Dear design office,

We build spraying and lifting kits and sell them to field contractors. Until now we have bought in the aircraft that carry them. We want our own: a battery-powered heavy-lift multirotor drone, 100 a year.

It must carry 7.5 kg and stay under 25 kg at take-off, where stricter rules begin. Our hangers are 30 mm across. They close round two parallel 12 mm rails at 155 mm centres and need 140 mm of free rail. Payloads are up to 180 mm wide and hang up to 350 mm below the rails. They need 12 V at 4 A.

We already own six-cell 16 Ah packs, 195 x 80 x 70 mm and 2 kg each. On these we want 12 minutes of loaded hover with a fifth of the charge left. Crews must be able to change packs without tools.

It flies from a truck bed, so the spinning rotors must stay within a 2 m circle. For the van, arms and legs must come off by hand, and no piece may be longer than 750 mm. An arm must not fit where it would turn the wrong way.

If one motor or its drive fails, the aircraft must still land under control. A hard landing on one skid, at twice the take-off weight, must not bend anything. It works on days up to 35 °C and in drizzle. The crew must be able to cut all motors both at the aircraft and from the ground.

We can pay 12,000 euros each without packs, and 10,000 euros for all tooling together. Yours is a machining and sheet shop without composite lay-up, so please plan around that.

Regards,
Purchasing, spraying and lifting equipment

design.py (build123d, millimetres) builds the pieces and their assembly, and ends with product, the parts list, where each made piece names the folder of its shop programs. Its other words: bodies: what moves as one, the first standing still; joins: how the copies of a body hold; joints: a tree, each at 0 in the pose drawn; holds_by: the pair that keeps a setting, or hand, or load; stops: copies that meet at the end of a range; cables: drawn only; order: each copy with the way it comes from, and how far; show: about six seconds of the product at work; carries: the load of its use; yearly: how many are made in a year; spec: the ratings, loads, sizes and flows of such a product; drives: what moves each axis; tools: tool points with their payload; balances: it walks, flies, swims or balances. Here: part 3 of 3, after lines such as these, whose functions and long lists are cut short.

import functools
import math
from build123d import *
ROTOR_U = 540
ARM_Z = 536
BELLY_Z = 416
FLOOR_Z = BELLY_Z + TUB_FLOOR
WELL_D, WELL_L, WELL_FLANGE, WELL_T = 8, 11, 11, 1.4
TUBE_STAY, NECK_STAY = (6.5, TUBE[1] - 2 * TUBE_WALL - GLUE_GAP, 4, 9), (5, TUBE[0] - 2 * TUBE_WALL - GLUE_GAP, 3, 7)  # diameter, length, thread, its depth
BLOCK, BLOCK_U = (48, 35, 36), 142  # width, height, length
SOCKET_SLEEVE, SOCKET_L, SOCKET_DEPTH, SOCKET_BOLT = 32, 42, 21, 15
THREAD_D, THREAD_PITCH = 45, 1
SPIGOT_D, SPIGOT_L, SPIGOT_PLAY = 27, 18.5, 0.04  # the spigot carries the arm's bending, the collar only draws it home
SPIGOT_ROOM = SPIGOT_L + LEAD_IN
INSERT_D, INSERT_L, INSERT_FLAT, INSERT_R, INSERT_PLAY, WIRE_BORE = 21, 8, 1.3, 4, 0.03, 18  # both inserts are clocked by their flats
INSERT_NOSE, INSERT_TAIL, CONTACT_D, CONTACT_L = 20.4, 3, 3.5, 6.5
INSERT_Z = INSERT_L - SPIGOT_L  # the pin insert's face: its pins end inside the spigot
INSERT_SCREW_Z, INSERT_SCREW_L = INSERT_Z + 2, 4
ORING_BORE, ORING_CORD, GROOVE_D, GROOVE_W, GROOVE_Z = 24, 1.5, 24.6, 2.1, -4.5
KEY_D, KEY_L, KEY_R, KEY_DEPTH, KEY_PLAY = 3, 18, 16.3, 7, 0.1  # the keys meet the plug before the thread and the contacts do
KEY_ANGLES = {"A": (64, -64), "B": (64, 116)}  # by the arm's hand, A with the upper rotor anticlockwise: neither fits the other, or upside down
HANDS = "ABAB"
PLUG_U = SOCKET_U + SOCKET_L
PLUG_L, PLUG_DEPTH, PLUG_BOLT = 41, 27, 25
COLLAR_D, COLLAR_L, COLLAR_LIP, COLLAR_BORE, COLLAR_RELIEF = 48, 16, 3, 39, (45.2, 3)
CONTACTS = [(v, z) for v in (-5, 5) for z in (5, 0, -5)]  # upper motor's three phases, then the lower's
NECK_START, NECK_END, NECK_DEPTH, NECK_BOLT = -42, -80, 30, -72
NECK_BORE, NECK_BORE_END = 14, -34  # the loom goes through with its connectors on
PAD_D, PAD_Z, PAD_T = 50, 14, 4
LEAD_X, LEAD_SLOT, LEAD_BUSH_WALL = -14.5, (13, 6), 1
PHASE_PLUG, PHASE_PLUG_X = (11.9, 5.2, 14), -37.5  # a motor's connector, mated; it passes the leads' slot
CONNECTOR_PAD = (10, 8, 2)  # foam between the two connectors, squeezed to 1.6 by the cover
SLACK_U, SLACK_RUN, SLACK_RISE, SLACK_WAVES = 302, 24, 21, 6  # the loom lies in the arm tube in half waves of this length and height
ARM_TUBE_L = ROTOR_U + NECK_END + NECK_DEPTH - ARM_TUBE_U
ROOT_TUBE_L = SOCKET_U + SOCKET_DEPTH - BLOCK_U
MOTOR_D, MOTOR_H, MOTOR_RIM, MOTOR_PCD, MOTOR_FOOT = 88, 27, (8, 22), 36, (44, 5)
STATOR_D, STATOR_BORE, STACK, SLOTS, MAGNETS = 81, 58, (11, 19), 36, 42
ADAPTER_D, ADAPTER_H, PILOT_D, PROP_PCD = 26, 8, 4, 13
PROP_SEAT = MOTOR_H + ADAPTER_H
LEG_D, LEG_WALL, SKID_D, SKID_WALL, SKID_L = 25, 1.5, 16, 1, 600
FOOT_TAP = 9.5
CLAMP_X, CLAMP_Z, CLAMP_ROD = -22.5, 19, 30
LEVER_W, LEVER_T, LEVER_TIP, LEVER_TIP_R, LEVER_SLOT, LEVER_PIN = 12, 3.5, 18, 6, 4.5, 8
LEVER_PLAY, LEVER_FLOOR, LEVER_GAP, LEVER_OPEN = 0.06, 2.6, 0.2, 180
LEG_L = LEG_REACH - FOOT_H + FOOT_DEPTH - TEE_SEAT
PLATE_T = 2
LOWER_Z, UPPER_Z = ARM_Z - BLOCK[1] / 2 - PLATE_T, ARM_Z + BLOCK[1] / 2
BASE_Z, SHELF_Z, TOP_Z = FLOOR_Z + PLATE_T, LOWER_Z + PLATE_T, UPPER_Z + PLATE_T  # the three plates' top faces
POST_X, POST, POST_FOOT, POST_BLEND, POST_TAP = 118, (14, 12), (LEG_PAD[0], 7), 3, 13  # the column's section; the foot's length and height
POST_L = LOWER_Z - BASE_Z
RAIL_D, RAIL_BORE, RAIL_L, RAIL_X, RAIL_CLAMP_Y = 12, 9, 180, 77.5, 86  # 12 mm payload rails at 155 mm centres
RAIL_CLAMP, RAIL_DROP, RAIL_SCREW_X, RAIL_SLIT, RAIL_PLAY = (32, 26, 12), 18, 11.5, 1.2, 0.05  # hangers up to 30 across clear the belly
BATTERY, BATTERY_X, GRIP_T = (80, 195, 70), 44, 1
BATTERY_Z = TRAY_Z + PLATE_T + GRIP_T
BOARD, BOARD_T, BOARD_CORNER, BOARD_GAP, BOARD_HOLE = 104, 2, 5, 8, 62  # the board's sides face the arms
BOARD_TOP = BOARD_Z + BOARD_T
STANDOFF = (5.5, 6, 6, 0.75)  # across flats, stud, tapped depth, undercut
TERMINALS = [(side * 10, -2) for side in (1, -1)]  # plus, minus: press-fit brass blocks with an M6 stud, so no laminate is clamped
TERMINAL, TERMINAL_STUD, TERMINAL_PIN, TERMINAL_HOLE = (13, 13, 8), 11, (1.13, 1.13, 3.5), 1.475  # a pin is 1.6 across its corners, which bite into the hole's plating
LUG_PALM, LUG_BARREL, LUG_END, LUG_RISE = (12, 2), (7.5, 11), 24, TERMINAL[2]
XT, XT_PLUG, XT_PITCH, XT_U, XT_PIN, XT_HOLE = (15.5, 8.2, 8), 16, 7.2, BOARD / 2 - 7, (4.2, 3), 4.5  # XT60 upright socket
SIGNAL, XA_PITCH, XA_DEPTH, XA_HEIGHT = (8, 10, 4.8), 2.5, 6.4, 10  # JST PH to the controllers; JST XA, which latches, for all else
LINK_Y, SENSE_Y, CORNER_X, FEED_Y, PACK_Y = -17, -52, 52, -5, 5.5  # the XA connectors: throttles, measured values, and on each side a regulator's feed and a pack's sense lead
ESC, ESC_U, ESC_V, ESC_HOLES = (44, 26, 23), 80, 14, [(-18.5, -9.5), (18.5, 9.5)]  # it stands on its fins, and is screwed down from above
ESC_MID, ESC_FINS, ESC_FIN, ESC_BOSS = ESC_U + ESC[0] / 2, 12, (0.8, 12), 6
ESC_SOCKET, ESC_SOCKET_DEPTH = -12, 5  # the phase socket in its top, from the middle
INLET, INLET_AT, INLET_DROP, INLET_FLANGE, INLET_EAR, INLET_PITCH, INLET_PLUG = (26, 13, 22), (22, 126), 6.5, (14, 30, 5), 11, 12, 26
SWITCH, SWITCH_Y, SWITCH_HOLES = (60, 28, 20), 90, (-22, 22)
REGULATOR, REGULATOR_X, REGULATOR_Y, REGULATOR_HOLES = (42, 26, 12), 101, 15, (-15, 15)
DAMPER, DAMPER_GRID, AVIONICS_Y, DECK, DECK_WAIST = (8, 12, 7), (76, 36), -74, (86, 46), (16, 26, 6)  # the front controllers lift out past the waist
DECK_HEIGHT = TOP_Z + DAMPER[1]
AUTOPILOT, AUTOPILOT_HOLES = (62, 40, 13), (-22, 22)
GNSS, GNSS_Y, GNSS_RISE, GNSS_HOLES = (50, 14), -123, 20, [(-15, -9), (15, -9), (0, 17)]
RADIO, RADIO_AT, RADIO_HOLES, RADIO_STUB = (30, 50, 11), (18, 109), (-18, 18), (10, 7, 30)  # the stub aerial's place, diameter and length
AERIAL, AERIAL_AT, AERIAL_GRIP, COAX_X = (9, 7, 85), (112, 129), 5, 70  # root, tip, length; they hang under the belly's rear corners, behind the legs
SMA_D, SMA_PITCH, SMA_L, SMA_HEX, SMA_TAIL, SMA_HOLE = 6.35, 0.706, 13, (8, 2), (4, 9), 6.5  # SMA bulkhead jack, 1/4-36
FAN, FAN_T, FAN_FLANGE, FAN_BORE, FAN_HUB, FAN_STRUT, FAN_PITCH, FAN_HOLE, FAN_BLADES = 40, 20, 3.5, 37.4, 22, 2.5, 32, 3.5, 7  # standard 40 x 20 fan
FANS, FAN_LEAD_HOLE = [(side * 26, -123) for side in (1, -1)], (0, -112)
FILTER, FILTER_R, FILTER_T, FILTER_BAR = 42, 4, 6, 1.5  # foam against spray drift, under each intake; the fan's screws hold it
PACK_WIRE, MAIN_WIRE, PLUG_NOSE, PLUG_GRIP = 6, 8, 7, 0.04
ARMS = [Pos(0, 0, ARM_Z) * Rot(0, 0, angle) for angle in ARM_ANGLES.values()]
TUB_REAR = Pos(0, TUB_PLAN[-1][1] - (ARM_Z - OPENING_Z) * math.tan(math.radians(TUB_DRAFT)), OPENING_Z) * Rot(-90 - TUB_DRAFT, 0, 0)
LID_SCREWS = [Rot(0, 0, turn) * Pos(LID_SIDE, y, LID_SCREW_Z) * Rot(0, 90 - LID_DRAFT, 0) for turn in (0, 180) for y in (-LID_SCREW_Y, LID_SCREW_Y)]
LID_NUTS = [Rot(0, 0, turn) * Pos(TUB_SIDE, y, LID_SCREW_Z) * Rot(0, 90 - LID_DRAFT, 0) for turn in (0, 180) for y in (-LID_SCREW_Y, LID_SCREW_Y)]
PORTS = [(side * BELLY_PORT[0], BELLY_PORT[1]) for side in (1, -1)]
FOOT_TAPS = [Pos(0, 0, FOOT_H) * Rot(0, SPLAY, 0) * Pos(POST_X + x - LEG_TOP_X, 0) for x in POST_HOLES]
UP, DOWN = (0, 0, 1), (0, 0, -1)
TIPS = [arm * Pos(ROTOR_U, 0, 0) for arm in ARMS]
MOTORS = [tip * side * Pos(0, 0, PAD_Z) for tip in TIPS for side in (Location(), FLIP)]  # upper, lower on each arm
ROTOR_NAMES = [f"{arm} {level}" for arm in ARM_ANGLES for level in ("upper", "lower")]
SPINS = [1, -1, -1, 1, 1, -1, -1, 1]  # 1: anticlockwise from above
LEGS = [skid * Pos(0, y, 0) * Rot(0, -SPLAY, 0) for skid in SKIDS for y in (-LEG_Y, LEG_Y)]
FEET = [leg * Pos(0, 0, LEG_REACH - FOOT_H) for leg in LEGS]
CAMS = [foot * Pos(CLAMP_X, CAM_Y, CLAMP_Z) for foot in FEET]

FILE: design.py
# ---------------------------------------------------------------- Product
def copies(name, *numbers):
    return [f"{name}-{n}" for n in numbers]


def batch(name, size, k=0):
    """The k-th run of size copies of a piece."""
    return copies(name, *range(k * size + 1, (k + 1) * size + 1))


def point(place, x=0.0, y=0.0, z=0.0):
    return [round(c, 3) for c in (place * Pos(x, y, z)).position]


def way(place, x=0.0, y=0.0, z=0.0):
    return [round(c, 5) for c in (place * Pos(x, y, z)).position - place.position]


def put(names, direction=None, travel=30, **words):
    step = {"put": [names] if isinstance(names, str) else names, **words}
    return step | {"from": list(direction), "travel": travel} if direction else step


def lead(diameter, colour, place, *stations):
    """A cable through (point, direction) stations given in place's frame."""
    return {"d": diameter, "finish": f"{colour} rubber", "through": [["frame", point(place, *spot), way(place, *heading)] for spot, heading in stations]}


def made(folder, material, finish, **words):
    return {"folder": folder, "material": material, "finish": finish, **words}


def bought(name, material, finish, grams, threads=(), **words):
    return {"bought": name, "material": material, "finish": finish, "grams": grams, **({"threads": list(threads)} if threads else {}), **words}


def standard(name, finish="stainless steel"):
    return {"bought": name, "finish": finish}


def thread(d, start, end, male=False, pitch=None):
    return {"male": male, "d": d, "pitch": pitch or {3: 0.5, 4: 0.7, 5: 0.8}[d], "from": list(start), "to": list(end)}


def tapped(spots, z0, z1, d=3):
    return [thread(d, (x, y, z0), (x, y, z1)) for x, y in spots]


def both_ends(diameter, length, thread_d, depth):
    return [thread(thread_d, (0, 0, end * length / 2), (0, 0, end * (length / 2 - depth))) for end in (1, -1)]


def ring_of(diameter, start=0):
    return [tuple(spot.position)[:2] for spot in PolarLocations(diameter / 2, 4, start)]


ALU, BLACK, CARBON = "aluminium 6061-T6", "#1b1c1e anodised aluminium", "#2b2c2e plastic"
MOTOR = "brushless outrunner motor 8108, 150 KV, 12S, 25 A, with propeller seat"
FAN_UNIT = "high-pressure axial fan 40 x 40 x 20, 12 V 5 W, 25 m3/h, 300 Pa"
AERIAL_THREAD = [thread(SMA_D, (0, 0, AERIAL_GRIP), (0, 0, 0), False, SMA_PITCH)]
PROPELLERS = [f"Propeller {'CCW' if spin > 0 else 'CW'}-{SPINS[:k + 1].count(spin)}" for k, spin in enumerate(SPINS)]
LEG_NAMES = ["left front", "left rear", "right rear", "right front"]

pieces = {
    "Tub": made("tub", "ABS", "#151516 plastic"),
    "Lid": made("lid", "ABS", "#19191b plastic"),
    "Hatch": made("hatch", "ABS", "#151516 plastic"),
    "Hatch pad": made("hatch_pad", "foam", "black foam"),
    "Air baffle": made("air_baffle", "foam", "black foam"),
    "Upper plate": made("upper_plate", ALU, BLACK),
    "Lower plate": made("lower_plate", ALU, BLACK),
    "Bottom plate": made("bottom_plate", ALU, BLACK),
    "Battery tray": made("battery_tray", ALU, BLACK),
    "Avionics deck": made("avionics_deck", ALU, BLACK),
    "Post": made("post", ALU, BLACK, threads=tapped([(0, 0)], POST_L, POST_L - POST_TAP, 5)),
    "Leg pad": made("leg_pad", ALU, BLACK),
    "Arm block": made("arm_block", ALU, BLACK),
    "Tube stay": made("tube_stay", ALU, BLACK, threads=both_ends(*TUBE_STAY)),
    "Neck stay": made("neck_stay", ALU, BLACK, threads=both_ends(*NECK_STAY)),
    "Left runner": made("left_runner", "PA12", "#1d1e20 plastic"),
    "Right runner": made("right_runner", "PA12", "#1d1e20 plastic"),
    "Arm grommet": made("arm_grommet", "rubber EPDM", "black rubber"),
    **{f"Coupling socket {hand}": made(f"coupling_socket_{hand.lower()}", "aluminium 7075-T6", BLACK, threads=[thread(THREAD_D, (0, 0, SOCKET_SLEEVE), (0, 0, SOCKET_L), True, THREAD_PITCH)]) for hand in KEY_ANGLES},
    **{f"Coupling plug {hand}": made(f"coupling_plug_{hand.lower()}", "aluminium 7075-T6", BLACK, threads=[thread(3, (SPIGOT_D / 2, 0, INSERT_SCREW_Z), (INSERT_D / 2 - INSERT_FLAT, 0, INSERT_SCREW_Z))]) for hand in KEY_ANGLES},
    "Collar": made("collar", ALU, BLACK, threads=[thread(THREAD_D, (0, 0, 0), (0, 0, COLLAR_L - COLLAR_LIP - COLLAR_RELIEF[1]), False, THREAD_PITCH)]),
    "Motor mount": made("motor_mount", ALU, BLACK),
    "Mount cover": made("mount_cover", ALU, BLACK),
    "Hub plate": made("hub_plate", ALU, "#55575a anodised aluminium"),
    "Leg socket": made("leg_socket", ALU, BLACK, threads=[thread(5, point(tap), point(tap, z=-FOOT_TAP)) for tap in FOOT_TAPS]),
    "Leg lever": made("leg_lever", ALU, "#c8141e anodised aluminium"),
    "Lever pin": made("lever_pin", "stainless steel 303", "stainless steel", threads=[thread(4, (0, -LEVER_PIN / 2, 0), (0, LEVER_PIN / 2, 0))]),
    "Skid tee": made("skid_tee", "PA12", "#1d1e20 plastic"),
    "Front cap": made("skid_cap", "rubber EPDM", "#f5280a rubber"),
    "Rear cap": made("skid_cap", "rubber EPDM", "black rubber"),
    "Rail clamp": made("rail_clamp", ALU, BLACK),
    "Grip pad": made("grip_pad", "rubber EPDM", "black rubber"),
    "Power board": made("power_board", "FR4", "green"),
    "Root tube": bought(f"octagonal carbon fibre tube 28 x 32 x 1.5, cut to {ROOT_TUBE_L} and drilled", "carbon fibre", CARBON, 17),
    "Arm tube": bought(f"octagonal carbon fibre tube 28 x 32 x 1.5, cut to {ARM_TUBE_L} and drilled", "carbon fibre", CARBON, 55),
    "Leg tube": bought(f"carbon fibre tube 25 x 22, cut to {LEG_L:.1f}", "carbon fibre", CARBON, 70),
    "Skid tube": bought(f"carbon fibre tube 16 x 14, cut to {SKID_L}", "carbon fibre", CARBON, 44),
    "Payload rail": bought(f"carbon fibre tube 12 x 9, cut to {RAIL_L}", "carbon fibre", CARBON, 13.7),
    "Motor base": bought(MOTOR, "aluminium 7075", BLACK, 36, tapped(ring_of(MOTOR_PCD, 45), 0, MOTOR_FOOT[1], 4)),
    "Motor stator": bought(MOTOR, "copper on silicon steel", "copper", 108),
    "Motor bearing": bought(MOTOR, "bearing steel", "steel", 6),
    "Motor bell": bought(MOTOR, "aluminium and steel", BLACK, 84, tapped(ring_of(PROP_PCD), PROP_SEAT, MOTOR_H)),
    "Propeller CCW": bought("carbon fibre propeller 26 x 8.5 inch, anticlockwise", "carbon fibre", "#4a4d4f plastic", 60),
    "Propeller CW": bought("carbon fibre propeller 26 x 8.5 inch, clockwise", "carbon fibre", "#4a4d4f plastic", 60),
    "Socket insert": bought("six-pole connector insert with a flat, 3.5 mm gold sockets, 40 A", "PA6-GF30", "#e0b020 plastic", 7),
    "Pin insert": bought("six-pole connector insert with a flat, 3.5 mm gold pins, 40 A", "PA6-GF30", "#e0b020 plastic", 8),
    "Phase connector": bought("three-pole motor connector, plug in its socket, 30 A", "PA6", "#e0b020 plastic", 2.5),
    "Phase plug": bought("three-pole motor plug, keyed, 30 A", "PA6", "#e0b020 plastic", 1.5),
    "Connector pad": bought("self-adhesive foam pad {} x {} x {}".format(*CONNECTOR_PAD), "foam", "black foam", 0.03),
    "Collar catch": bought("press-in spring plunger 6 x 8.5, flat 4 mm pin, stroke 1.5", "stainless steel 303", "blackened steel", 1.6),
    "Battery": bought("lithium polymer battery pack 6S 22.2 V 16 Ah 15C, with thermistor, fused sense output, and a protection board that cuts off charge only", "lithium polymer", "#30343c plastic", 1950),
    "Battery strap": bought("hook-and-loop battery strap 20 x 400", "fabric", "red fabric", 8),
    "Battery socket": bought("flanged battery socket, two-pole, 200 A, with three signal pins and side entries", "PA6-GF30", "black plastic", 16, tapped([(0, y) for y in (-INLET_EAR, INLET_EAR)], INLET_DROP, INLET_DROP - INLET_FLANGE[2])),
    "Battery plug": bought("battery plug, two-pole, 200 A, with three signal pins and grip", "PA6-GF30", "#e0b020 plastic", 14),
    "Main switch": bought("solid-state main switch 60 V 200 A, 2 kA for 10 ms, no overcurrent trip, with soft start, current sensor, standby output with 3 A fuse and 36 V cut-off, button input and latching kill input", "aluminium 6061-T6", "#3a3f48 anodised aluminium", 85, tapped([(x, 0) for x in SWITCH_HOLES], 0, 7)),
    "Power terminal": bought("press-fit power terminal 13 x 13, 25 pins, 250 A, with M6 stud", "brass", "tin", 14, [thread(6, (0, 0, TERMINAL[2]), (0, 0, TERMINAL[2] + TERMINAL_STUD), True, 1)]),
    "Cable lug": bought("ring terminal 16 mm2, M6, its barrel sleeved", "copper", "tin", 5),
    "Controller socket": bought("XT60 upright board socket 60 A", "PA6-GF30", "#e0b020 plastic", 4),
    "Controller plug": bought("XT60 angled cable plug 60 A", "PA6-GF30", "#e0b020 plastic", 4),
    "Fan frame": bought(FAN_UNIT, "PBT-GF30", "black plastic", 22),
    "Fan rotor": bought(FAN_UNIT, "PBT-GF30 on a steel ring magnet", "dark grey plastic", 13),
    "Fan filter": bought(f"fan filter {FILTER} x {FILTER} x {FILTER_T} for a 40 mm fan, washable foam behind a snap-off grille", "PA6", "black plastic", 4),
    "Signal connector": bought("JST PH connector, 4 poles, header with plug", "PA6", "white plastic", 0.4),
    **{f"{name} connector": bought(f"JST XA latching connector, {poles} poles, header with plug", "PA6", "white plastic", grams)
       for name, poles, grams in (("Autopilot", 12, 2.4), ("Sense", 6, 1.3), ("Pack", 3, 0.8), ("Regulator", 2, 0.6))},
    "Speed controller": bought("field-oriented brushless speed controller 40 A, 12S, set to limits of 25 A and 4000 rpm, with coated circuit board, finned heat sink and three-pole phase socket", "aluminium 6061-T6", "#3a3f48 anodised aluminium", 55),
    "Avionics regulator": bought("step-down regulator module, 9 to 60 V in, 5 V 5 A, with fuse and latching plugs", "aluminium 6061-T6", "#20406a anodised aluminium", 28, tapped([(x, 0) for x in REGULATOR_HOLES], 0, 7)),
    "Payload regulator": bought("step-down regulator module 60 V to 12 V 6 A, with a fuse for each of its three outputs", "aluminium 6061-T6", "#20406a anodised aluminium", 28, tapped([(x, 0) for x in REGULATOR_HOLES], 0, 7)),
    "Flight controller": bought("flight controller 5 V 3 W with three inertial units, barometer, two ORed power inputs on latching plugs, and inputs for current, two voltages and two thermistors", "PC", "#d86a14 plastic", 45,
                                tapped([(x, 0) for x in AUTOPILOT_HOLES], 0, 7)),
    "Satellite receiver": bought("satellite receiver with compass 5 V 0.5 W", "PC", "light grey plastic", 35, tapped(GNSS_HOLES, 0, 9)),
    "Control radio": bought("control and telemetry radio 2.4 GHz 5 V 1 W, with diversity between its stub aerial and a coax port, and a switched kill output", "PC", "dark grey plastic", 30, tapped([(0, y) for y in RADIO_HOLES], 0, 7)),
    "Video transmitter": bought("video transmitter 5.8 GHz 12 V 3 W, with coax port", "aluminium 6061-T6", "aluminium", 35, tapped([(0, y) for y in RADIO_HOLES], 0, 7)),
    "Aerial jack": bought("SMA bulkhead jack on an RG316 coax lead with MMCX plug", "brass", "gold", 7, [thread(SMA_D, (0, 0, 0), (0, 0, -SMA_L), True, SMA_PITCH)]),
    "Aerial nut": bought("SMA jack nut 1/4-36", "brass", "gold", 0.4, [thread(SMA_D, (0, 0, 0), (0, 0, SMA_HEX[1]), False, SMA_PITCH)]),
    "Control aerial": bought("dipole whip aerial 2.4 GHz, SMA, 85 long", "TPU on brass", "black plastic", 7, AERIAL_THREAD),
    "Video aerial": bought("dipole whip aerial 5.8 GHz, SMA, 85 long", "TPU on brass", "black plastic", 7, AERIAL_THREAD),
    "Arming button": bought("sealed latching arming switch, 12 mm barrel, 2 A", "stainless steel 304", "stainless steel", 6, [thread(12, (0, 0, 0), (0, 0, -12), True, 0.75)]),
    "Payload socket": bought("circular panel socket 12 mm, 8 pins, 5 A", "brass", "nickel", 7, [thread(12, (0, 0, 0), (0, 0, -12), True, 0.75)]),
    "Panel nut": bought("panel nut M12 x 0.75", "brass", "nickel", 1.1, [thread(12, (0, 0, 0), (0, 0, 3), False, 0.75)]),
    "Damper": bought("silicone gel mount 8 x 12 M3, 0.4 N/mm, stud and tapped hole", "silicone", "light grey rubber", 1.7, [thread(3, (0, 0, 0), (0, 0, -DAMPER[2]), True), *tapped([(0, 0)], DAMPER[1], DAMPER[1] - 5)]),  # the deck floats at 25 Hz
    "Cable grommet": bought("rubber cable grommet, 6 bore, for an 8 hole in 2 sheet", "rubber", "black rubber", 0.2),
    "Wire bush": bought(f"nylon wire bush with flange, for a {NECK_BORE} hole", "PA6", "black plastic", 0.2),
    "Lead bush": bought(f"slit silicone cable bush, for a {LEAD_SLOT[0]} x {LEAD_SLOT[1]} slot, {PAD_T} long", "silicone", "black rubber", 0.1),
    "Well nut": bought("rubber well nut M4", "rubber", "black rubber", 1.2, tapped([(0, 0)], -4, -WELL_L, 4)),
    "Thumb screw": bought("knurled thumb screw M4 x 12, with collar, head 16 x 9.5", "aluminium", BLACK, 4, [thread(4, (0, 0, 0), (0, 0, -12), True)]),
    "Plate spacer": bought("aluminium round spacer M5 x 35, plain, outside 12", "aluminium", "#c8141e anodised aluminium", 8.6),
    "Board spacer": bought("male-female hexagon standoff M3 x 8 + 6, 5.5 across flats, brass", "brass", "nickel", 1.78, [thread(3, (0, 0, -STANDOFF[3]), (0, 0, -STANDOFF[1]), True), *tapped([(0, 0)], BOARD_GAP, BOARD_GAP - STANDOFF[2])]),
    "Receiver spacer": bought("nylon round spacer M3 x 20, plain, outside 6", "PA6", "white plastic", 0.5),
    "O-ring": standard(f"ORING {ORING_BORE}x{ORING_CORD}", "black rubber"),
    "Key pin": standard(f"ISO2338 {KEY_D}x{KEY_L}"),
    "Insert screw": standard(f"ISO4026 M3x{INSERT_SCREW_L}"),
    "Clamp rod": standard(f"ROD M4x{CLAMP_ROD}"),
    "Cam washer": bought("saddle washer for an M4 cam lever, 12 across", "PA6-GF30", "black plastic", 0.3),
    "Floor washer": standard("ISO7089 M3"),
    "Lid screw": standard("ISO7380 M4x12", "blackened steel"),
    "Post screw": standard("ISO4762 M5x50"),
    "Foot screw": standard("ISO4762 M5x20"),
    "Block bolt": standard("ISO4762 M4x45"),
    "Motor screw": standard("ISO4762 M4x8"),
    "Block screw": standard("ISO4762 M4x12"),
    "Sleeve screw": standard("ISO7380 M4x10"),
    "Cover screw": standard("ISO10642 M3x10", "blackened steel"),
    "Propeller screw": standard("ISO7380 M3x14"),
    "Floor screw": standard("ISO7380 M3x14"),
    "Fan screw": standard("ISO7380 M3x20"),
    **{name: standard("ISO7380 M3x30") for name in ("Rail screw", "Controller screw", "Receiver screw")},
    **{name: standard("ISO7380 M3x6") for name in ("Inlet screw", "Board screw", "Deck screw")},
    **{name: standard("ISO7380 M3x8") for name in ("Neck screw", "Switch screw", "Regulator screw", "Radio screw", "Autopilot screw")},
    **{name: standard("ISO10511 M3") for name in ("Floor nut", "Board nut", "Damper nut")},
    **{name: standard("ISO10511 M4") for name in ("Block nut", "Clamp nut")},
    "Clinch nut": standard("CLINCH M3"),
    "Terminal nut": standard("ISO7040 M6"),
}
SOCKET_NAMES, PLUG_NAMES = ([f"Coupling {half} {hand}-{k // 2 + 1}" for k, hand in enumerate(HANDS)] for half in ("socket", "plug"))

# Screws in tapped metal and clinch nuts, and the clamp rods, take medium threadlocker. The panel and aerial nuts lie beside the ABS tub and take a plastic-safe
#   cyanoacrylate lock instead; all other nuts lock themselves.
# The collars' threads are anodised and, like the spigots, greased.
# The lid's skirt overlaps the tub without a seal: it sheds drizzle.
# Cooling: two fans draw 28 m3/h through the belly at 120 Pa. Baffle and hatch pad shut the tub, so the air passes the packs first and, but for 15% of leaks, can leave
#   only by the slots under the controllers, through their fins at 2.6 m/s, and out of the lid's rear skirt. Of the 140 W of a loaded hover a controller makes 12.5 W
#   and sheds 0.45 W/K: it settles 31 K over the outside air, before what the intakes' filters and the sealing coat cost.
# The soldered power board is sealed with silicone lacquer, sockets and terminal faces masked; terminals, lugs and nuts are brushed over once tight.
# The motors' connectors lie free in the mount's channel, and a foam pad between them keeps them from rattling.
joins = []
for n, (socket, plug) in enumerate(zip(SOCKET_NAMES, PLUG_NAMES), 1):
    joins += [[f"Root tube-{n}", f"Arm block-{n}", "glue"], [f"Root tube-{n}", socket, "glue"], [f"Arm tube-{n}", plug, "glue"],
              [f"Arm tube-{n}", f"Motor mount-{n}", "glue"], [f"Socket insert-{n}", socket, "glue"], [f"Wire bush-{n}", f"Motor mount-{n}", "glue"],
              *([key, socket, "press"] for key in batch("Key pin", 2, n - 1)), [f"Collar catch-{n}", plug, "press"],
              [f"Leg tube-{n}", f"Leg socket-{n}", "clamp"], [f"Cam washer-{n}", f"Leg socket-{n}", "glue"], [f"Leg tube-{n}", f"Skid tee-{n}", "glue"], [f"Skid tube-{(n + 1) // 2}", f"Skid tee-{n}", "glue"],
              [f"Payload rail-{(n + 1) // 2}", f"Rail clamp-{n}", "clamp"], [f"Battery strap-{n}", f"Battery-{(n + 1) // 2}", "tie"], [f"Battery strap-{n}", "Battery tray-1", "tie"],
              [f"Signal connector-{n}", "Power board-1", "solder"], [f"Neck stay-{n}", f"Arm tube-{n}", "glue"],
              *([stay, f"{tube} tube-{n}", "glue"] for stay, tube in zip(batch("Tube stay", 3, n - 1), ("Root", "Root", "Arm"))),
              [f"Connector pad-{n}", f"Phase connector-{2 * n - 1}", "glue"], [f"Lead bush-{2 * n - 1}", f"Motor mount-{n}", "glue"], [f"Lead bush-{2 * n}", f"Mount cover-{n}", "glue"]]
for n in (1, 2):
    joins += [[f"Front cap-{n}", f"Skid tube-{n}", "press"], [f"Rear cap-{n}", f"Skid tube-{n}", "press"], [f"Grip pad-{n}", "Battery tray-1", "glue"],
              [f"Battery plug-{n}", f"Battery socket-{n}", "press"], [f"Regulator connector-{n}", "Power board-1", "solder"], [f"Pack connector-{n}", "Power board-1", "solder"],
              [f"Power terminal-{n}", "Power board-1", "press"]]
for n in range(1, 9):
    joins += [[f"Controller socket-{n}", "Power board-1", "solder"], [f"Controller plug-{n}", f"Controller socket-{n}", "press"], [f"Well nut-{n}", "Tub-1", "press"],
              [f"Phase plug-{n}", f"Speed controller-{n}", "press"]]
ESC_NUTS, RAIL_NUTS = batch("Clinch nut", 16), batch("Clinch nut", 8, 2)
joins += [[nut, "Lower plate-1", "press"] for nut in ESC_NUTS] + [[nut, "Bottom plate-1", "press"] for nut in RAIL_NUTS]
joins += [["Autopilot connector-1", "Power board-1", "solder"], ["Sense connector-1", "Power board-1", "solder"], ["Air baffle-1", "Lower plate-1", "glue"],
          ["Hatch pad-1", "Hatch-1", "glue"], ["Battery tray-1", "Left runner-1", "snap"]]

# Supply rails
#   44.4 V (50.4 V full), 52 A in a loaded hover, 140 A with all eight controllers at their limit: two 6S packs, joined in series between their sockets,
#     through the main switch (in the plus pole) and on by 6 AWG to the power board's press-fit terminals. Plus and minus run side by side at the rear, far from the compass.
#   44.4 V standby, 3 A fuse: from the main switch's input side, live while the packs are plugged in and over 36 V; avionics regulator 1
#   5 V, 5 A, twice: avionics regulator 1, and avionics regulator 2, which the board feeds through F1. Each has its own lead and latching plugs to one of the flight
#     controller's two ORed inputs, and either alone carries it, the satellite receiver and the control radio (4.5 W)
#   12 V, 6 A: payload regulator, which the board feeds through F2. One fused output each: both fans (0.9 A, a red and a black core each), video transmitter, payload socket
# Each motor (25 A peak): its own 40 A speed controller, which holds the phase current to 25 A and the speed to 4,000 rpm at any throttle. A fuse on the board, an XT60
#   and 12 AWG feed it; three 16 AWG phases go from a keyed plug on its top through the root tube, the coupling's inserts and the arm tube to its connector.
#   In the arm tube they lie in waves, 60 mm of slack, so that the mount's cover comes clear with its motor and each connector is drawn out to the fingers.
#   No encoders or brakes: the controller finds the rotor's angle from its currents and brakes electrically. Its throttle comes from the flight controller by way of the board.
# Protection: a shorted controller draws 1 to 1.3 kA. Its fuse (60 A, breaks 1.5 kA at 75 V) melts in about 1 ms, and it drops out alone: neither the main switch
#   nor the packs' boards trip in flight.
# Current sensor: in the main switch, with a lead to the flight controller.
# Pack sense: three signal pins in each battery plug bring out the pack's plus, fused, and its thermistor. The board divides the whole voltage and the midpoint by 19,
#   ahead of the main switch, and passes both and the thermistors to the flight controller. That won't arm if the packs differ by 0.6 V, warns when the weaker is
#   down to 21.6 V or over 55 C, and lands at 20.4 V.
# Payload socket: 12 V from its regulator, CAN and release outputs from the flight controller, and a video line to the transmitter.
# Aerials: control radio and video transmitter each have a coax lead, through grommets in both main plates, to an upright dipole under the belly, below all plates and packs.
# Stop: the arming button opens the main switch, which cuts all eight controllers. From afar the control radio's kill output does the same, by a lead of its own
#   past the flight controller; the switch latches open until the button is switched off and on again. Flight controller, receiver and radio stay alive on the standby
#   feed. The hatch and the battery plugs are worked with the switch open.
WORLD, OUT, IN, AFT, FORE = Location(), (1, 0, 0), (-1, 0, 0), (0, 1, 0), (0, -1, 0)
PHASES, PHASE_BEND = ("red", "yellow", "black"), 9
ESC_LEAD_Z, XT_LEAD_Z, SIGNAL_Z = SHELF_Z + (ESC_FIN[1] + ESC[2]) / 2 - ARM_Z, BOARD_TOP + XT[2] + XT_PLUG - 4.5 - ARM_Z, BOARD_TOP + SIGNAL[2] / 2 - ARM_Z
PHASE_U, PHASE_Z = ESC_MID + ESC_SOCKET, SHELF_Z + ESC[2] - ESC_SOCKET_DEPTH + PHASE_PLUG[2] - ARM_Z
PILOT_Z, RUN_Z, LOFT_Z = DECK_HEIGHT + PLATE_T + AUTOPILOT[2] / 2, TOP_Z + RADIO[2] / 2, UPPER_Z - REGULATOR[2] / 2


def slack(v, up):
    """Stations of a phase lead's waves in the arm tube: a crest, the steep place after it, and so on."""
    steep = 2 * math.atan2(SLACK_RISE, SLACK_RUN)
    shape = [(up, OUT), (0, (math.cos(steep), 0, -up * math.sin(steep))), (-up, OUT), (0, (math.cos(steep), 0, up * math.sin(steep)))]
    return [((SLACK_U + k * SLACK_RUN / 2, v, shape[k % 4][0] * SLACK_RISE / 2), shape[k % 4][1]) for k in range(2 * SLACK_WAVES + 1)]


def across_deck(angle, u, z, start, end):
    """Two stations of a lead that crosses an arm's line between the board and the controllers, from v = start to v = end."""
    arm = Rot(0, 0, angle)
    return [(point(arm, u, v, z), way(arm, y=math.copysign(1, end - start))) for v in (start, end)]


cables = []
for arm in ARMS:
    for k, (v, z) in enumerate(CONTACTS):
        side, phase, up = math.copysign(1, v), k % 3 - 1, -math.copysign(1, v)
        lead_u, lane, plug_u, plug_v = ROTOR_U + LEAD_X, -3.2 * phase, ROTOR_U + PHASE_PLUG_X + PHASE_PLUG[2], side * (ESC_V + 3.5 * phase)
        bend = lead_u - plug_u
        cables += [lead(3, PHASES[k % 3], arm, ((PHASE_U, plug_v, PHASE_Z), UP), ((PHASE_U + PHASE_BEND, plug_v, PHASE_Z + PHASE_BEND), OUT), ((BLOCK_U + 12, v, z), OUT),
                        ((PLUG_U - SPIGOT_ROOM - INSERT_TAIL, v, z), OUT)),
                   lead(3, PHASES[k % 3], arm, ((PLUG_U + INSERT_Z + INSERT_L, v, z), OUT), ((PLUG_U + PLUG_BOLT + 6, v, z), OUT), *slack(v + lane, up), ((ROTOR_U + NECK_BOLT, lane, up * 4.2), OUT),
                        ((ROTOR_U + NECK_END + NECK_DEPTH - 2, lane, up * 1.6), OUT), ((ROTOR_U + PHASE_PLUG_X, lane, up * 1.6), OUT)),
                   lead(3, PHASES[k % 3], arm, ((plug_u, lane, up * 1.6), OUT), ((lead_u, lane, up * (1.6 + bend)), (0, 0, up)), ((lead_u, lane, up * PAD_Z), (0, 0, up)),
                        ((plug_u, lane, up * (PAD_Z + bend)), IN), ((ROTOR_U - STATOR_BORE / 2 - 3, lane, up * (PAD_Z + bend)), IN))]
    for side in (-1, 1):
        for pole, colour in ((1, "red"), (-1, "black")):  # unscrewed, a controller lifts with its plug
            v = side * (ESC_V + pole * XT_PITCH / 2)
            cables += [lead(4.3, colour, arm, ((XT_U + XT[1] / 2, v, XT_LEAD_Z), OUT), ((ESC_U, v, ESC_LEAD_Z), OUT))]
        cables += [lead(2, "white", arm, ((BOARD / 2, side * 2, SIGNAL_Z), OUT), ((ESC_U, side * 5, ESC_LEAD_Z - 2), OUT))]

INLET_X, INLET_Y = INLET_AT
PACK_Z, MAIN_Z, PLUG_FOOT, INLET_TOP = BATTERY_Z + 14, SHELF_Z + 8, LOWER_Z - INLET_DROP - INLET_PLUG, LOWER_Z - INLET_DROP + INLET[2]
SWITCH_FRONT, SWITCH_Z, LOW_Z, XA_Z = SWITCH_Y - SWITCH[1] / 2, SHELF_Z + SWITCH[2] - 5, SHELF_Z + 2.5, BOARD_TOP + XA_HEIGHT
PAIR_X, PAIR_END, LUG_Z = MAIN_WIRE / 2 + 0.2, 49, BOARD_TOP + LUG_RISE + LUG_BARREL[0] / 2  # the mains pass between the rear controller plugs as a pair
PILOT_REAR, RADIO_FRONT, REGULATOR_END = AVIONICS_Y + AUTOPILOT[1] / 2, RADIO_AT[1] - RADIO[1] / 2, REGULATOR_X - REGULATOR[0] / 2
COAX_BEND, COAX_Y, COAX_Z = 8, AERIAL_AT[1], LOWER_Z - 10  # the coax passes over the battery drawer's way
for side, (stud_x, stud_y), (fan_x, fan_y), colours, rear, feed_y in zip((1, -1), TERMINALS, FANS, (("red", "black"), ("black", "red")), (45, 135), (-REGULATOR_Y - 6, -7)):
    inward, outward = (-side, 0, 0), (side, 0, 0)
    for pole, colour in zip((-1, 1), colours):
        y, bend = INLET_Y + pole * INLET_PITCH / 2, 3.5 * PACK_WIRE
        sweep = y - BATTERY[1] / 2
        cables += [lead(PACK_WIRE, colour, WORLD, ((side * (INLET_X + bend + sweep), BATTERY[1] / 2, PACK_Z), AFT), ((side * (INLET_X + bend), y, PACK_Z), inward),
                        ((side * INLET_X, y, PACK_Z + bend), UP), ((side * INLET_X, y, PLUG_FOOT), UP))]
    cables += [
        lead(MAIN_WIRE, colours[0], WORLD, ((side * INLET_X, INLET_Y - INLET[0] / 2, MAIN_Z), FORE), ((side * INLET_X, SWITCH_Y + SWITCH[1] / 2, MAIN_Z), FORE)),
        lead(MAIN_WIRE, colours[0], WORLD, ((side * PAIR_X, SWITCH_FRONT, SWITCH_Z + 1), FORE), ((side * PAIR_X, PAIR_END, LUG_Z), FORE), ((stud_x, stud_y + LUG_END, LUG_Z), FORE)),
        # pack sense: pack to plug, socket to board
        lead(2.5, "grey", WORLD, ((side * (INLET_X + 24), BATTERY[1] / 2, PLUG_FOOT - 22), AFT), ((side * (INLET_X + 24), INLET_Y - 12, PLUG_FOOT - 22), AFT), ((side * (INLET_X + 12), INLET_Y, PLUG_FOOT - 22), inward),
             ((side * INLET_X, INLET_Y, PLUG_FOOT - 10), UP), ((side * INLET_X, INLET_Y, PLUG_FOOT), UP)),
        lead(2.5, "grey", WORLD, ((side * INLET_X, INLET_Y, INLET_TOP), UP), ((side * INLET_X, INLET_Y - 14, LOFT_Z - 1), FORE), ((side * INLET_X, SWITCH_Y, LOFT_Z - 1), FORE),
             *across_deck(rear, 72, LOFT_Z, side * 30, -side * 22), ((side * (CORNER_X + 7), PACK_Y + 7, LOFT_Z + 0.5), (-side * 0.7, -0.7, 0)), ((side * CORNER_X, PACK_Y, XA_Z), DOWN)),
        # regulator's feed, radio's data, coax
        lead(3, "red", WORLD, ((side * CORNER_X, FEED_Y, XA_Z), UP), ((side * (CORNER_X + 10), FEED_Y + (feed_y - FEED_Y) / 4, LOFT_Z + 1), (side, (feed_y - FEED_Y) / 20, 0)), ((side * REGULATOR_END, feed_y, LOFT_Z), outward)),
        lead(3, "grey", WORLD, ((side * RADIO_AT[0], RADIO_FRONT, RUN_Z + 2), FORE), ((side * 22, PILOT_REAR, PILOT_Z), FORE)),
        lead(2.5, "brown", WORLD, ((side * (RADIO_AT[0] + RADIO[0] / 2), COAX_Y, RUN_Z), outward), ((side * (COAX_X - COAX_BEND), COAX_Y, RUN_Z), outward), ((side * COAX_X, COAX_Y, RUN_Z - COAX_BEND), DOWN),
             ((side * COAX_X, COAX_Y, COAX_Z + COAX_BEND), DOWN), ((side * (COAX_X + COAX_BEND), COAX_Y, COAX_Z), outward), ((side * (AERIAL_AT[0] - COAX_BEND), COAX_Y, COAX_Z), outward),
             ((side * AERIAL_AT[0], COAX_Y, COAX_Z - COAX_BEND), DOWN), ((side * AERIAL_AT[0], COAX_Y, BASE_Z + SMA_TAIL[1]), DOWN))]
    (hole_x, hole_y), lead_x, lead_z = FAN_LEAD_HOLE, fan_x + side * FAN / 2, BASE_Z + FAN_T - 1
    for core, colour in ((0.6, "red"), (-0.6, "black")):
        y, lane = fan_y + core, side * 1.3 + core
        cables += [lead(1.2, colour, WORLD, ((lane - REGULATOR_END - 8, -REGULATOR[1] / 2, LOFT_Z - 3), FORE), ((lane - REGULATOR_END - 4, lane - 21, LOFT_Z - 14), (0.3, -0.2, -0.93)),
                        *across_deck(225, 68 - lane, LOW_Z, -22, 36), ((hole_x + lane, hole_y + 14, LOW_Z), FORE), ((hole_x + lane, hole_y + 5, LOW_Z + 3), FORE), ((hole_x + lane, hole_y, LOW_Z - 2), DOWN),
                        ((hole_x + lane, hole_y, LOWER_Z - 5), DOWN), ((lead_x + side * 8, y, lead_z + 8), DOWN), ((lead_x, y, lead_z), inward))]
(BUTTON_X, PORT_Y), (PAYLOAD_X, _), PORT_Z = *PORTS, BELLY_Z + 18

cables += [
    # series link, arming button, standby feed, kill, current sensor
    lead(MAIN_WIRE, "blue", WORLD, ((INLET_X - INLET[1] / 2, INLET_Y + INLET_PITCH / 2, MAIN_Z), IN), ((INLET[1] / 2 - INLET_X, INLET_Y + INLET_PITCH / 2, MAIN_Z), IN)),
    lead(3, "grey", WORLD, ((BUTTON_X, PORT_Y, PORT_Z), UP), ((BUTTON_X, PORT_Y, LOW_Z), UP), ((BUTTON_X - 10, PORT_Y, LOW_Z + 10), IN), ((BUTTON_X - 40, PORT_Y - 1, LOW_Z), IN),
         *across_deck(45, 70, LOW_Z, -24, 22), ((27, SWITCH_FRONT, LOW_Z), (-0.3, 0.95, 0))),
    lead(3, "red", WORLD, ((17, SWITCH_FRONT, LOW_Z), FORE), *across_deck(45, 62, LOW_Z, 32, -36), ((REGULATOR_END + 4, 6, LOW_Z + 12), UP), ((REGULATOR_END + 4, 6, UPPER_Z - REGULATOR[2]), UP)),
    lead(2, "yellow", WORLD, ((11, RADIO_FRONT, RUN_Z), FORE), ((11, SWITCH_FRONT, RUN_Z), FORE), ((12, SWITCH_FRONT - (RUN_Z - SWITCH_Z) / 2, (RUN_Z + SWITCH_Z) / 2), DOWN), ((13, SWITCH_FRONT, SWITCH_Z), AFT)),
    lead(2, "grey", WORLD, ((-13, SWITCH_FRONT, SWITCH_Z), FORE), ((-12, SWITCH_FRONT - 12, SWITCH_Z + 12), UP), ((-12, SWITCH_FRONT - 28, RUN_Z), FORE), ((-15, PILOT_REAR, PILOT_Z), FORE)),
    # the two 5 V leads
    lead(3, "red", WORLD, ((REGULATOR_END, 5, LOFT_Z), IN), ((REGULATOR_END - 22, 0, RUN_Z), (-0.75, -0.4, 0.53)), ((AUTOPILOT[0] / 2 + 12, AVIONICS_Y + 27, PILOT_Z), FORE), ((AUTOPILOT[0] / 2, AVIONICS_Y + 15, PILOT_Z), IN)),
    lead(3, "red", WORLD, ((REGULATOR_END, -5, LOFT_Z), IN), ((REGULATOR_END - 18, -13, RUN_Z), (-0.5, -0.65, 0.57)), ((AUTOPILOT[0] / 2 + 17, AVIONICS_Y + 22, PILOT_Z), FORE), ((AUTOPILOT[0] / 2, AVIONICS_Y + 8, PILOT_Z), IN)),
    # 12 V to the video transmitter; the payload socket's 12 V, data and video
    lead(3, "red", WORLD, ((-REGULATOR_END, 4, LOFT_Z), OUT), ((18 - REGULATOR_END, 13, RUN_Z - 1), (0.5, 0.65, 0.57)), ((-RADIO_AT[0] - 12, RADIO_FRONT - 18, RUN_Z - 1), (0.35, 0.94, 0)),
         ((-RADIO_AT[0] - 11, RADIO_FRONT, RUN_Z - 1), AFT)),
    lead(2.5, "red", WORLD, ((PAYLOAD_X, PORT_Y - 1.6, PORT_Z), UP), ((PAYLOAD_X, PORT_Y - 1.6, LOFT_Z - 13), UP), ((PAYLOAD_X + 3, REGULATOR[1] / 2, LOFT_Z), FORE)),
    lead(2.5, "grey", WORLD, ((PAYLOAD_X + 1.4, PORT_Y + 0.8, PORT_Z), UP), ((PAYLOAD_X + 1.4, PORT_Y + 0.8, TOP_Z + 1), UP), ((PAYLOAD_X + 9, PORT_Y - 4, TOP_Z + 10), (0.8, -0.6, 0)),
         ((-AUTOPILOT[0] / 2 - 20, AVIONICS_Y + 30, PILOT_Z - 2), (0.3, -0.95, 0.1)), ((-AUTOPILOT[0] / 2, AVIONICS_Y + 8, PILOT_Z), OUT)),
    lead(2.5, "black", WORLD, ((PAYLOAD_X - 1.4, PORT_Y + 0.8, PORT_Z), UP), ((PAYLOAD_X - 1.4, PORT_Y + 0.8, TOP_Z + 1), UP), ((PAYLOAD_X + 7, PORT_Y + 4, TOP_Z + 10), (0.95, 0.3, 0)),
         *across_deck(135, 72, RUN_Z + 3, 14, -20), ((-RADIO_AT[0] - 12, RADIO_FRONT, RUN_Z + 3), AFT)),
    # throttles, pack voltages and thermistors, satellite receiver
    lead(4, "grey", WORLD, ((0, PILOT_REAR, PILOT_Z), AFT), ((0, LINK_Y - 16, PILOT_Z), AFT), ((0, LINK_Y, PILOT_Z - 16), DOWN), ((0, LINK_Y, XA_Z), DOWN)),
    lead(3, "grey", WORLD, ((9, PILOT_REAR, PILOT_Z), AFT), ((8, PILOT_REAR + 12, PILOT_Z - 12), DOWN), ((0, SENSE_Y, XA_Z), DOWN)),
    lead(3, "grey", WORLD, ((GNSS[0] / 2, GNSS_Y, TOP_Z + GNSS_RISE + 4), OUT), ((GNSS[0] / 2 + 23, GNSS_Y + 21, PILOT_Z + 2), AFT), ((AUTOPILOT[0] / 2, AVIONICS_Y - 8, PILOT_Z), IN)),
]


def motor_unit(k):
    return [f"Motor base-{k}", f"Motor stator-{k}", f"Motor bell-{k}", *batch("Motor bearing", 2, k - 1)]


def root_steps(k):
    n, out, back = k + 1, way(ARMS[k], 1), way(ARMS[k], -1)
    return [
        {"group": f"root tube {n}", "steps": [put(f"Root tube-{n}"), put(f"Tube stay-{3 * n - 2}", back), put(f"Tube stay-{3 * n - 1}", out)]},
        {"group": f"root {n}", "steps": [
            put(SOCKET_NAMES[k]), put(batch("Key pin", 2, k), out), put(f"@root tube {n}", back), put(f"Sleeve screw-{4 * n - 3}", UP, 15), put(f"Sleeve screw-{4 * n - 2}", DOWN, 15),
            put(f"Arm grommet-{n}", back, 60), put(f"Arm block-{n}", back, 45), put(f"Socket insert-{n}", out, 40)]}]


def arm_steps(k):
    """The arm is bonded and cured empty. Then the pin insert draws its finished loom in, connectors first, and the motors follow.
    Each is plugged in with its connector drawn out on the loom's slack; that is fed back into the tube, and the cover goes on."""
    n, out, back, left, right = k + 1, way(ARMS[k], 1), way(ARMS[k], -1), way(ARMS[k], 0, 1), way(ARMS[k], 0, -1)
    collar_back = {f"Collar-{n}": way(ARMS[k], 25)}
    return [
        {"group": f"cover {n}", "steps": [put(f"Mount cover-{n}"), put(motor_unit(2 * n), DOWN), put(batch("Motor screw", 4, 2 * k + 1), UP), put(f"Lead bush-{2 * n}", UP)]},
        {"group": f"tip {n}", "steps": [put(f"Motor mount-{n}"), put(f"Wire bush-{n}", back, 45)]},
        {"group": f"arm tube {n}", "steps": [put(f"Arm tube-{n}"), put(f"Tube stay-{3 * n}", back), put(f"Neck stay-{n}", out)]},
        {"group": f"arm {n}", "steps": [
            put(PLUG_NAMES[k]), put(f"O-ring-{n}", back), put(f"Collar-{n}", out, 60), put(f"@arm tube {n}", out, 35),
            put(f"@tip {n}", out, 35), put(f"Neck screw-{2 * n - 1}", left, 15), put(f"Neck screw-{2 * n}", right, 15),
            put(f"Pin insert-{n}", back), put(f"Insert screw-{n}", left, 15, aside=collar_back), put(f"Collar catch-{n}", right, aside=collar_back),
            put(f"Sleeve screw-{4 * n - 1}", UP, 15), put(f"Sleeve screw-{4 * n}", DOWN, 15),
            put(motor_unit(2 * n - 1), UP), put(batch("Motor screw", 4, 2 * k), DOWN), put([f"Lead bush-{2 * n - 1}", f"Phase connector-{2 * n - 1}"], DOWN),
            put(f"Connector pad-{n}", DOWN), put(f"Phase connector-{2 * n}", DOWN),
            put(f"@cover {n}", DOWN), put(batch("Cover screw", 2, 2 * k), left, 15), put(batch("Cover screw", 2, 2 * k + 1), right, 15)]},
        put(f"@arm {n}", out, 35)]


def clamp_steps(k):
    n = k + 1
    return [{"group": f"lever {n}", "steps": [put(f"Leg lever-{n}"), put(f"Lever pin-{n}", way(FEET[k], z=1), 15), put(f"Clamp rod-{n}", way(FEET[k], y=1), 15)]},
            {"group": f"leg socket {n}", "steps": [put(f"Leg socket-{n}"), put(f"Cam washer-{n}", way(FEET[k], y=-1), 15), put(f"@lever {n}", way(FEET[k], y=-1), 35), put(f"Clamp nut-{n}", way(FEET[k], y=1), 15)]},
            put(f"Leg pad-{n}", DOWN), put(f"@leg socket {n}", DOWN), put(f"Post-{n}", UP), put(batch("Foot screw", 2, k), UP)]


def skid_steps(k):
    n, along = k + 1, way(LEGS[2 * k], z=1)
    front, rear = ((1, 2), (4, 3))[k]
    return [{"group": f"skid {n}", "steps": [put(f"Skid tube-{n}"), put(f"Skid tee-{front}", FORE, 280), put(f"Skid tee-{rear}", AFT, 280), put(batch("Leg tube", 2, k), along),
                                            put(f"Front cap-{n}", FORE, 40), put(f"Rear cap-{n}", AFT, 40)]},
            put(f"@skid {n}", [-c for c in along], 45)]


def rail_steps(k):
    front, rear = batch("Rail clamp", 2, k)
    return [{"group": f"rail {k + 1}", "steps": [put(f"Payload rail-{k + 1}"), put(front, FORE), put(rear, AFT)]}, put(f"@rail {k + 1}", DOWN), put(batch("Rail screw", 4, k), DOWN, 35)]


order = [
    {"group": "floor", "steps": [put("Bottom plate-1"), put(RAIL_NUTS, UP, 5)]},
    put("Tub-1"), put("@floor", UP, 130),
    put(["Left runner-1", "Right runner-1"], UP), *[put([f"Fan frame-{n}", f"Fan rotor-{n}"], UP) for n in (1, 2)],
    put(copies("Floor nut", 9, 11), FORE, 10), put(copies("Floor nut", 10, 12), AFT, 10), put(batch("Fan filter", 2), DOWN), put(batch("Floor washer", 12), DOWN), put(batch("Floor screw", 8) + batch("Fan screw", 4), DOWN), put(batch("Floor nut", 8), UP),
    put(["Arming button-1", "Payload socket-1"], DOWN), put(batch("Panel nut", 2), UP), put(batch("Aerial jack", 2), UP), put(batch("Aerial nut", 2), DOWN),
    *[step for k in range(4) for step in clamp_steps(k)],
    {"group": "board", "steps": [
        put("Power board-1"), put([*batch("Controller socket", 8), *batch("Signal connector", 4), *batch("Regulator connector", 2), *batch("Pack connector", 2), "Autopilot connector-1", "Sense connector-1"], UP),
        put(batch("Power terminal", 2), UP)]},
    {"group": "deck", "steps": [put("Avionics deck-1"), put("Flight controller-1", UP), put(batch("Autopilot screw", 2), DOWN)]},
    {"group": "top", "steps": [
        put("Upper plate-1"), put(batch("Cable grommet", 3), UP, 8), put([*batch("Avionics regulator", 2), "Payload regulator-1"], DOWN), put(batch("Regulator screw", 6), UP),
        put(["Control radio-1", "Video transmitter-1", *batch("Receiver spacer", 3), *batch("Damper", 4)], UP), put("Satellite receiver-1", UP),
        put([*batch("Radio screw", 4), *batch("Receiver screw", 3), *batch("Damper nut", 4)], DOWN, 35)]},
    *[step for k in range(4) for step in root_steps(k)],
    {"group": "centre", "steps": [
        put("Lower plate-1"), put(ESC_NUTS, DOWN, 5), put(copies("Cable grommet", *range(4, 9)), UP, 8), put(batch("Board spacer", 4), UP), put(batch("Board nut", 4), DOWN),
        put(batch("Battery socket", 2), DOWN), put(batch("Inlet screw", 4), UP),
        put("Main switch-1", UP), put(batch("Switch screw", 2), DOWN),
        *[put(f"@root {n}", UP) for n in range(1, 5)], put(batch("Plate spacer", 4), UP), put("@top", UP),
        put(batch("Block bolt", 16) + batch("Block screw", 4), UP, 55), put(batch("Block nut", 16) + batch("Block screw", 4, 1), DOWN), put("Air baffle-1", DOWN),
        put("@board", UP, 50), put(batch("Board screw", 4), UP), put(batch("Cable lug", 2), UP), put(batch("Terminal nut", 2), UP),
        put("@deck", UP), put(batch("Deck screw", 4), UP)]},
    put("@centre", UP, 50), put(batch("Post screw", 4), UP, 55),
    put(batch("Speed controller", 8), UP, 70), put(batch("Controller screw", 16), UP, 50), put(batch("Phase plug", 8), UP), put(batch("Controller plug", 8), UP),
    *[put(batch("Well nut", 2, k), way(LID_NUTS[2 * k], z=1), 15) for k in range(2)], put(batch("Well nut", 4, 1), way(TUB_REAR, z=1), 15),
    *[step for k in range(2) for step in skid_steps(k)],
    *[step for k in range(2) for step in rail_steps(k)], put(["Control aerial-1", "Video aerial-1"], DOWN),
    *[step for k in range(4) for step in arm_steps(k)],
    *[step for level, side in enumerate((UP, DOWN)) for step in (
        put(PROPELLERS[level::2], side), put(batch("Hub plate", 8)[level::2], side), put([screw for k in range(level, 8, 2) for screw in batch("Propeller screw", 4, k)], side))],
    put("Lid-1", UP, 90), *[put(batch("Lid screw", 2, k), way(LID_SCREWS[2 * k], z=1), 15) for k in range(2)],
    {"group": "drawer", "steps": [put("Battery tray-1"), put(batch("Grip pad", 2), UP), put(batch("Battery", 2), UP), put(batch("Battery strap", 4), in_place="tied")]},
    put("@drawer", AFT, 270), put(batch("Battery plug", 2), path=[[0, 0, -12], [0, 60, 0]]),
    {"group": "hatch", "steps": [put("Hatch-1"), put("Hatch pad-1", way(TUB_REAR, z=-1))]}, put("@hatch", way(TUB_REAR, z=1)), put(batch("Thumb screw", 4), way(TUB_REAR, z=1), 15),
]


def spin_up(turns, seconds):
    return {"move": {name: spin * 360 * turns for name, spin in zip(ROTOR_NAMES, SPINS)}, "seconds": seconds, "steady": True}


product = {
    "name": "Coaxial eight-rotor heavy-lift drone",
    "yearly": 100,
    "pieces": pieces,
    "bodies": {
        "frame": ["Tub-1"],
        **{f"{name} rotor": [f"Motor bell-{k + 1}", PROPELLERS[k], f"Hub plate-{k + 1}", *batch("Propeller screw", 4, k)] for k, name in enumerate(ROTOR_NAMES)},
        **{f"{name} lever": [f"Leg lever-{k + 1}"] for k, name in enumerate(LEG_NAMES)},
    },
    "joins": joins,
    "joints": [
        *[{"name": name, "type": "hinge", "on": "frame", "moves": f"{name} rotor", "at": point(motor, z=sum(STACK) / 2), "axis": list(UP)} for name, motor in zip(ROTOR_NAMES, MOTORS)],
        *[{"name": f"{name} clamp", "type": "hinge", "on": "frame", "moves": f"{name} lever", "at": point(cam), "axis": way(cam, z=-1), "range": [0, LEVER_OPEN],
           "holds_by": [f"Leg lever-{k + 1}", f"Cam washer-{k + 1}"]} for k, (name, cam) in enumerate(zip(LEG_NAMES, CAMS))],
    ],
    "stops": [{"joint": f"{name} clamp", "at": end, "between": [f"Leg lever-{k + 1}", f"{stop}-{k + 1}"]}
              for k, name in enumerate(LEG_NAMES) for end, stop in ((0, "Leg socket"), (LEVER_OPEN, "Cam washer"))],
    # 0.064 N m/A: 16 A for good, and the controllers' limit of 25 A for a short time. A loaded hover takes 0.85 N m at 2,650 rpm; 1.6 N m at 3,640 rpm lifts
    # 1.9 times the take-off weight. Only a propeller that is unloaded in a dive reaches the controllers' 4,000 rpm
    "drives": [{"joint": name, "by": [f"Motor stator-{k + 1}", f"Motor bell-{k + 1}"], "rated": 1.0, "peak": 1.6, "speed": 24000, "brake": False} for k, name in enumerate(ROTOR_NAMES)],
    "tools": [{"on": "Payload rail-1", "at": [0, 0, FLOOR_Z - RAIL_DROP], "payload_kg": 7.5}],
    "balances": True,
    "carries": [{"on": batch("Payload rail", 2), "newtons": 74}],
    "cables": cables,
    "order": order,
    "show": [spin_up(0.5, 1.5), spin_up(2, 1.5), spin_up(5, 1.5), spin_up(9, 1.5)],
    "spec": {
        "grams": 12500,  # 8.5 kg and two packs of 2 kg
        "size": [None, None, 600],
        "volts": 44.4,
        "loads": [{"on": f"Motor mount-{k + 1}", "newtons": 93, "way": list(UP), "at": point(tip)} for k, tip in enumerate(TIPS)],  # full thrust of a rotor pair
    },
}
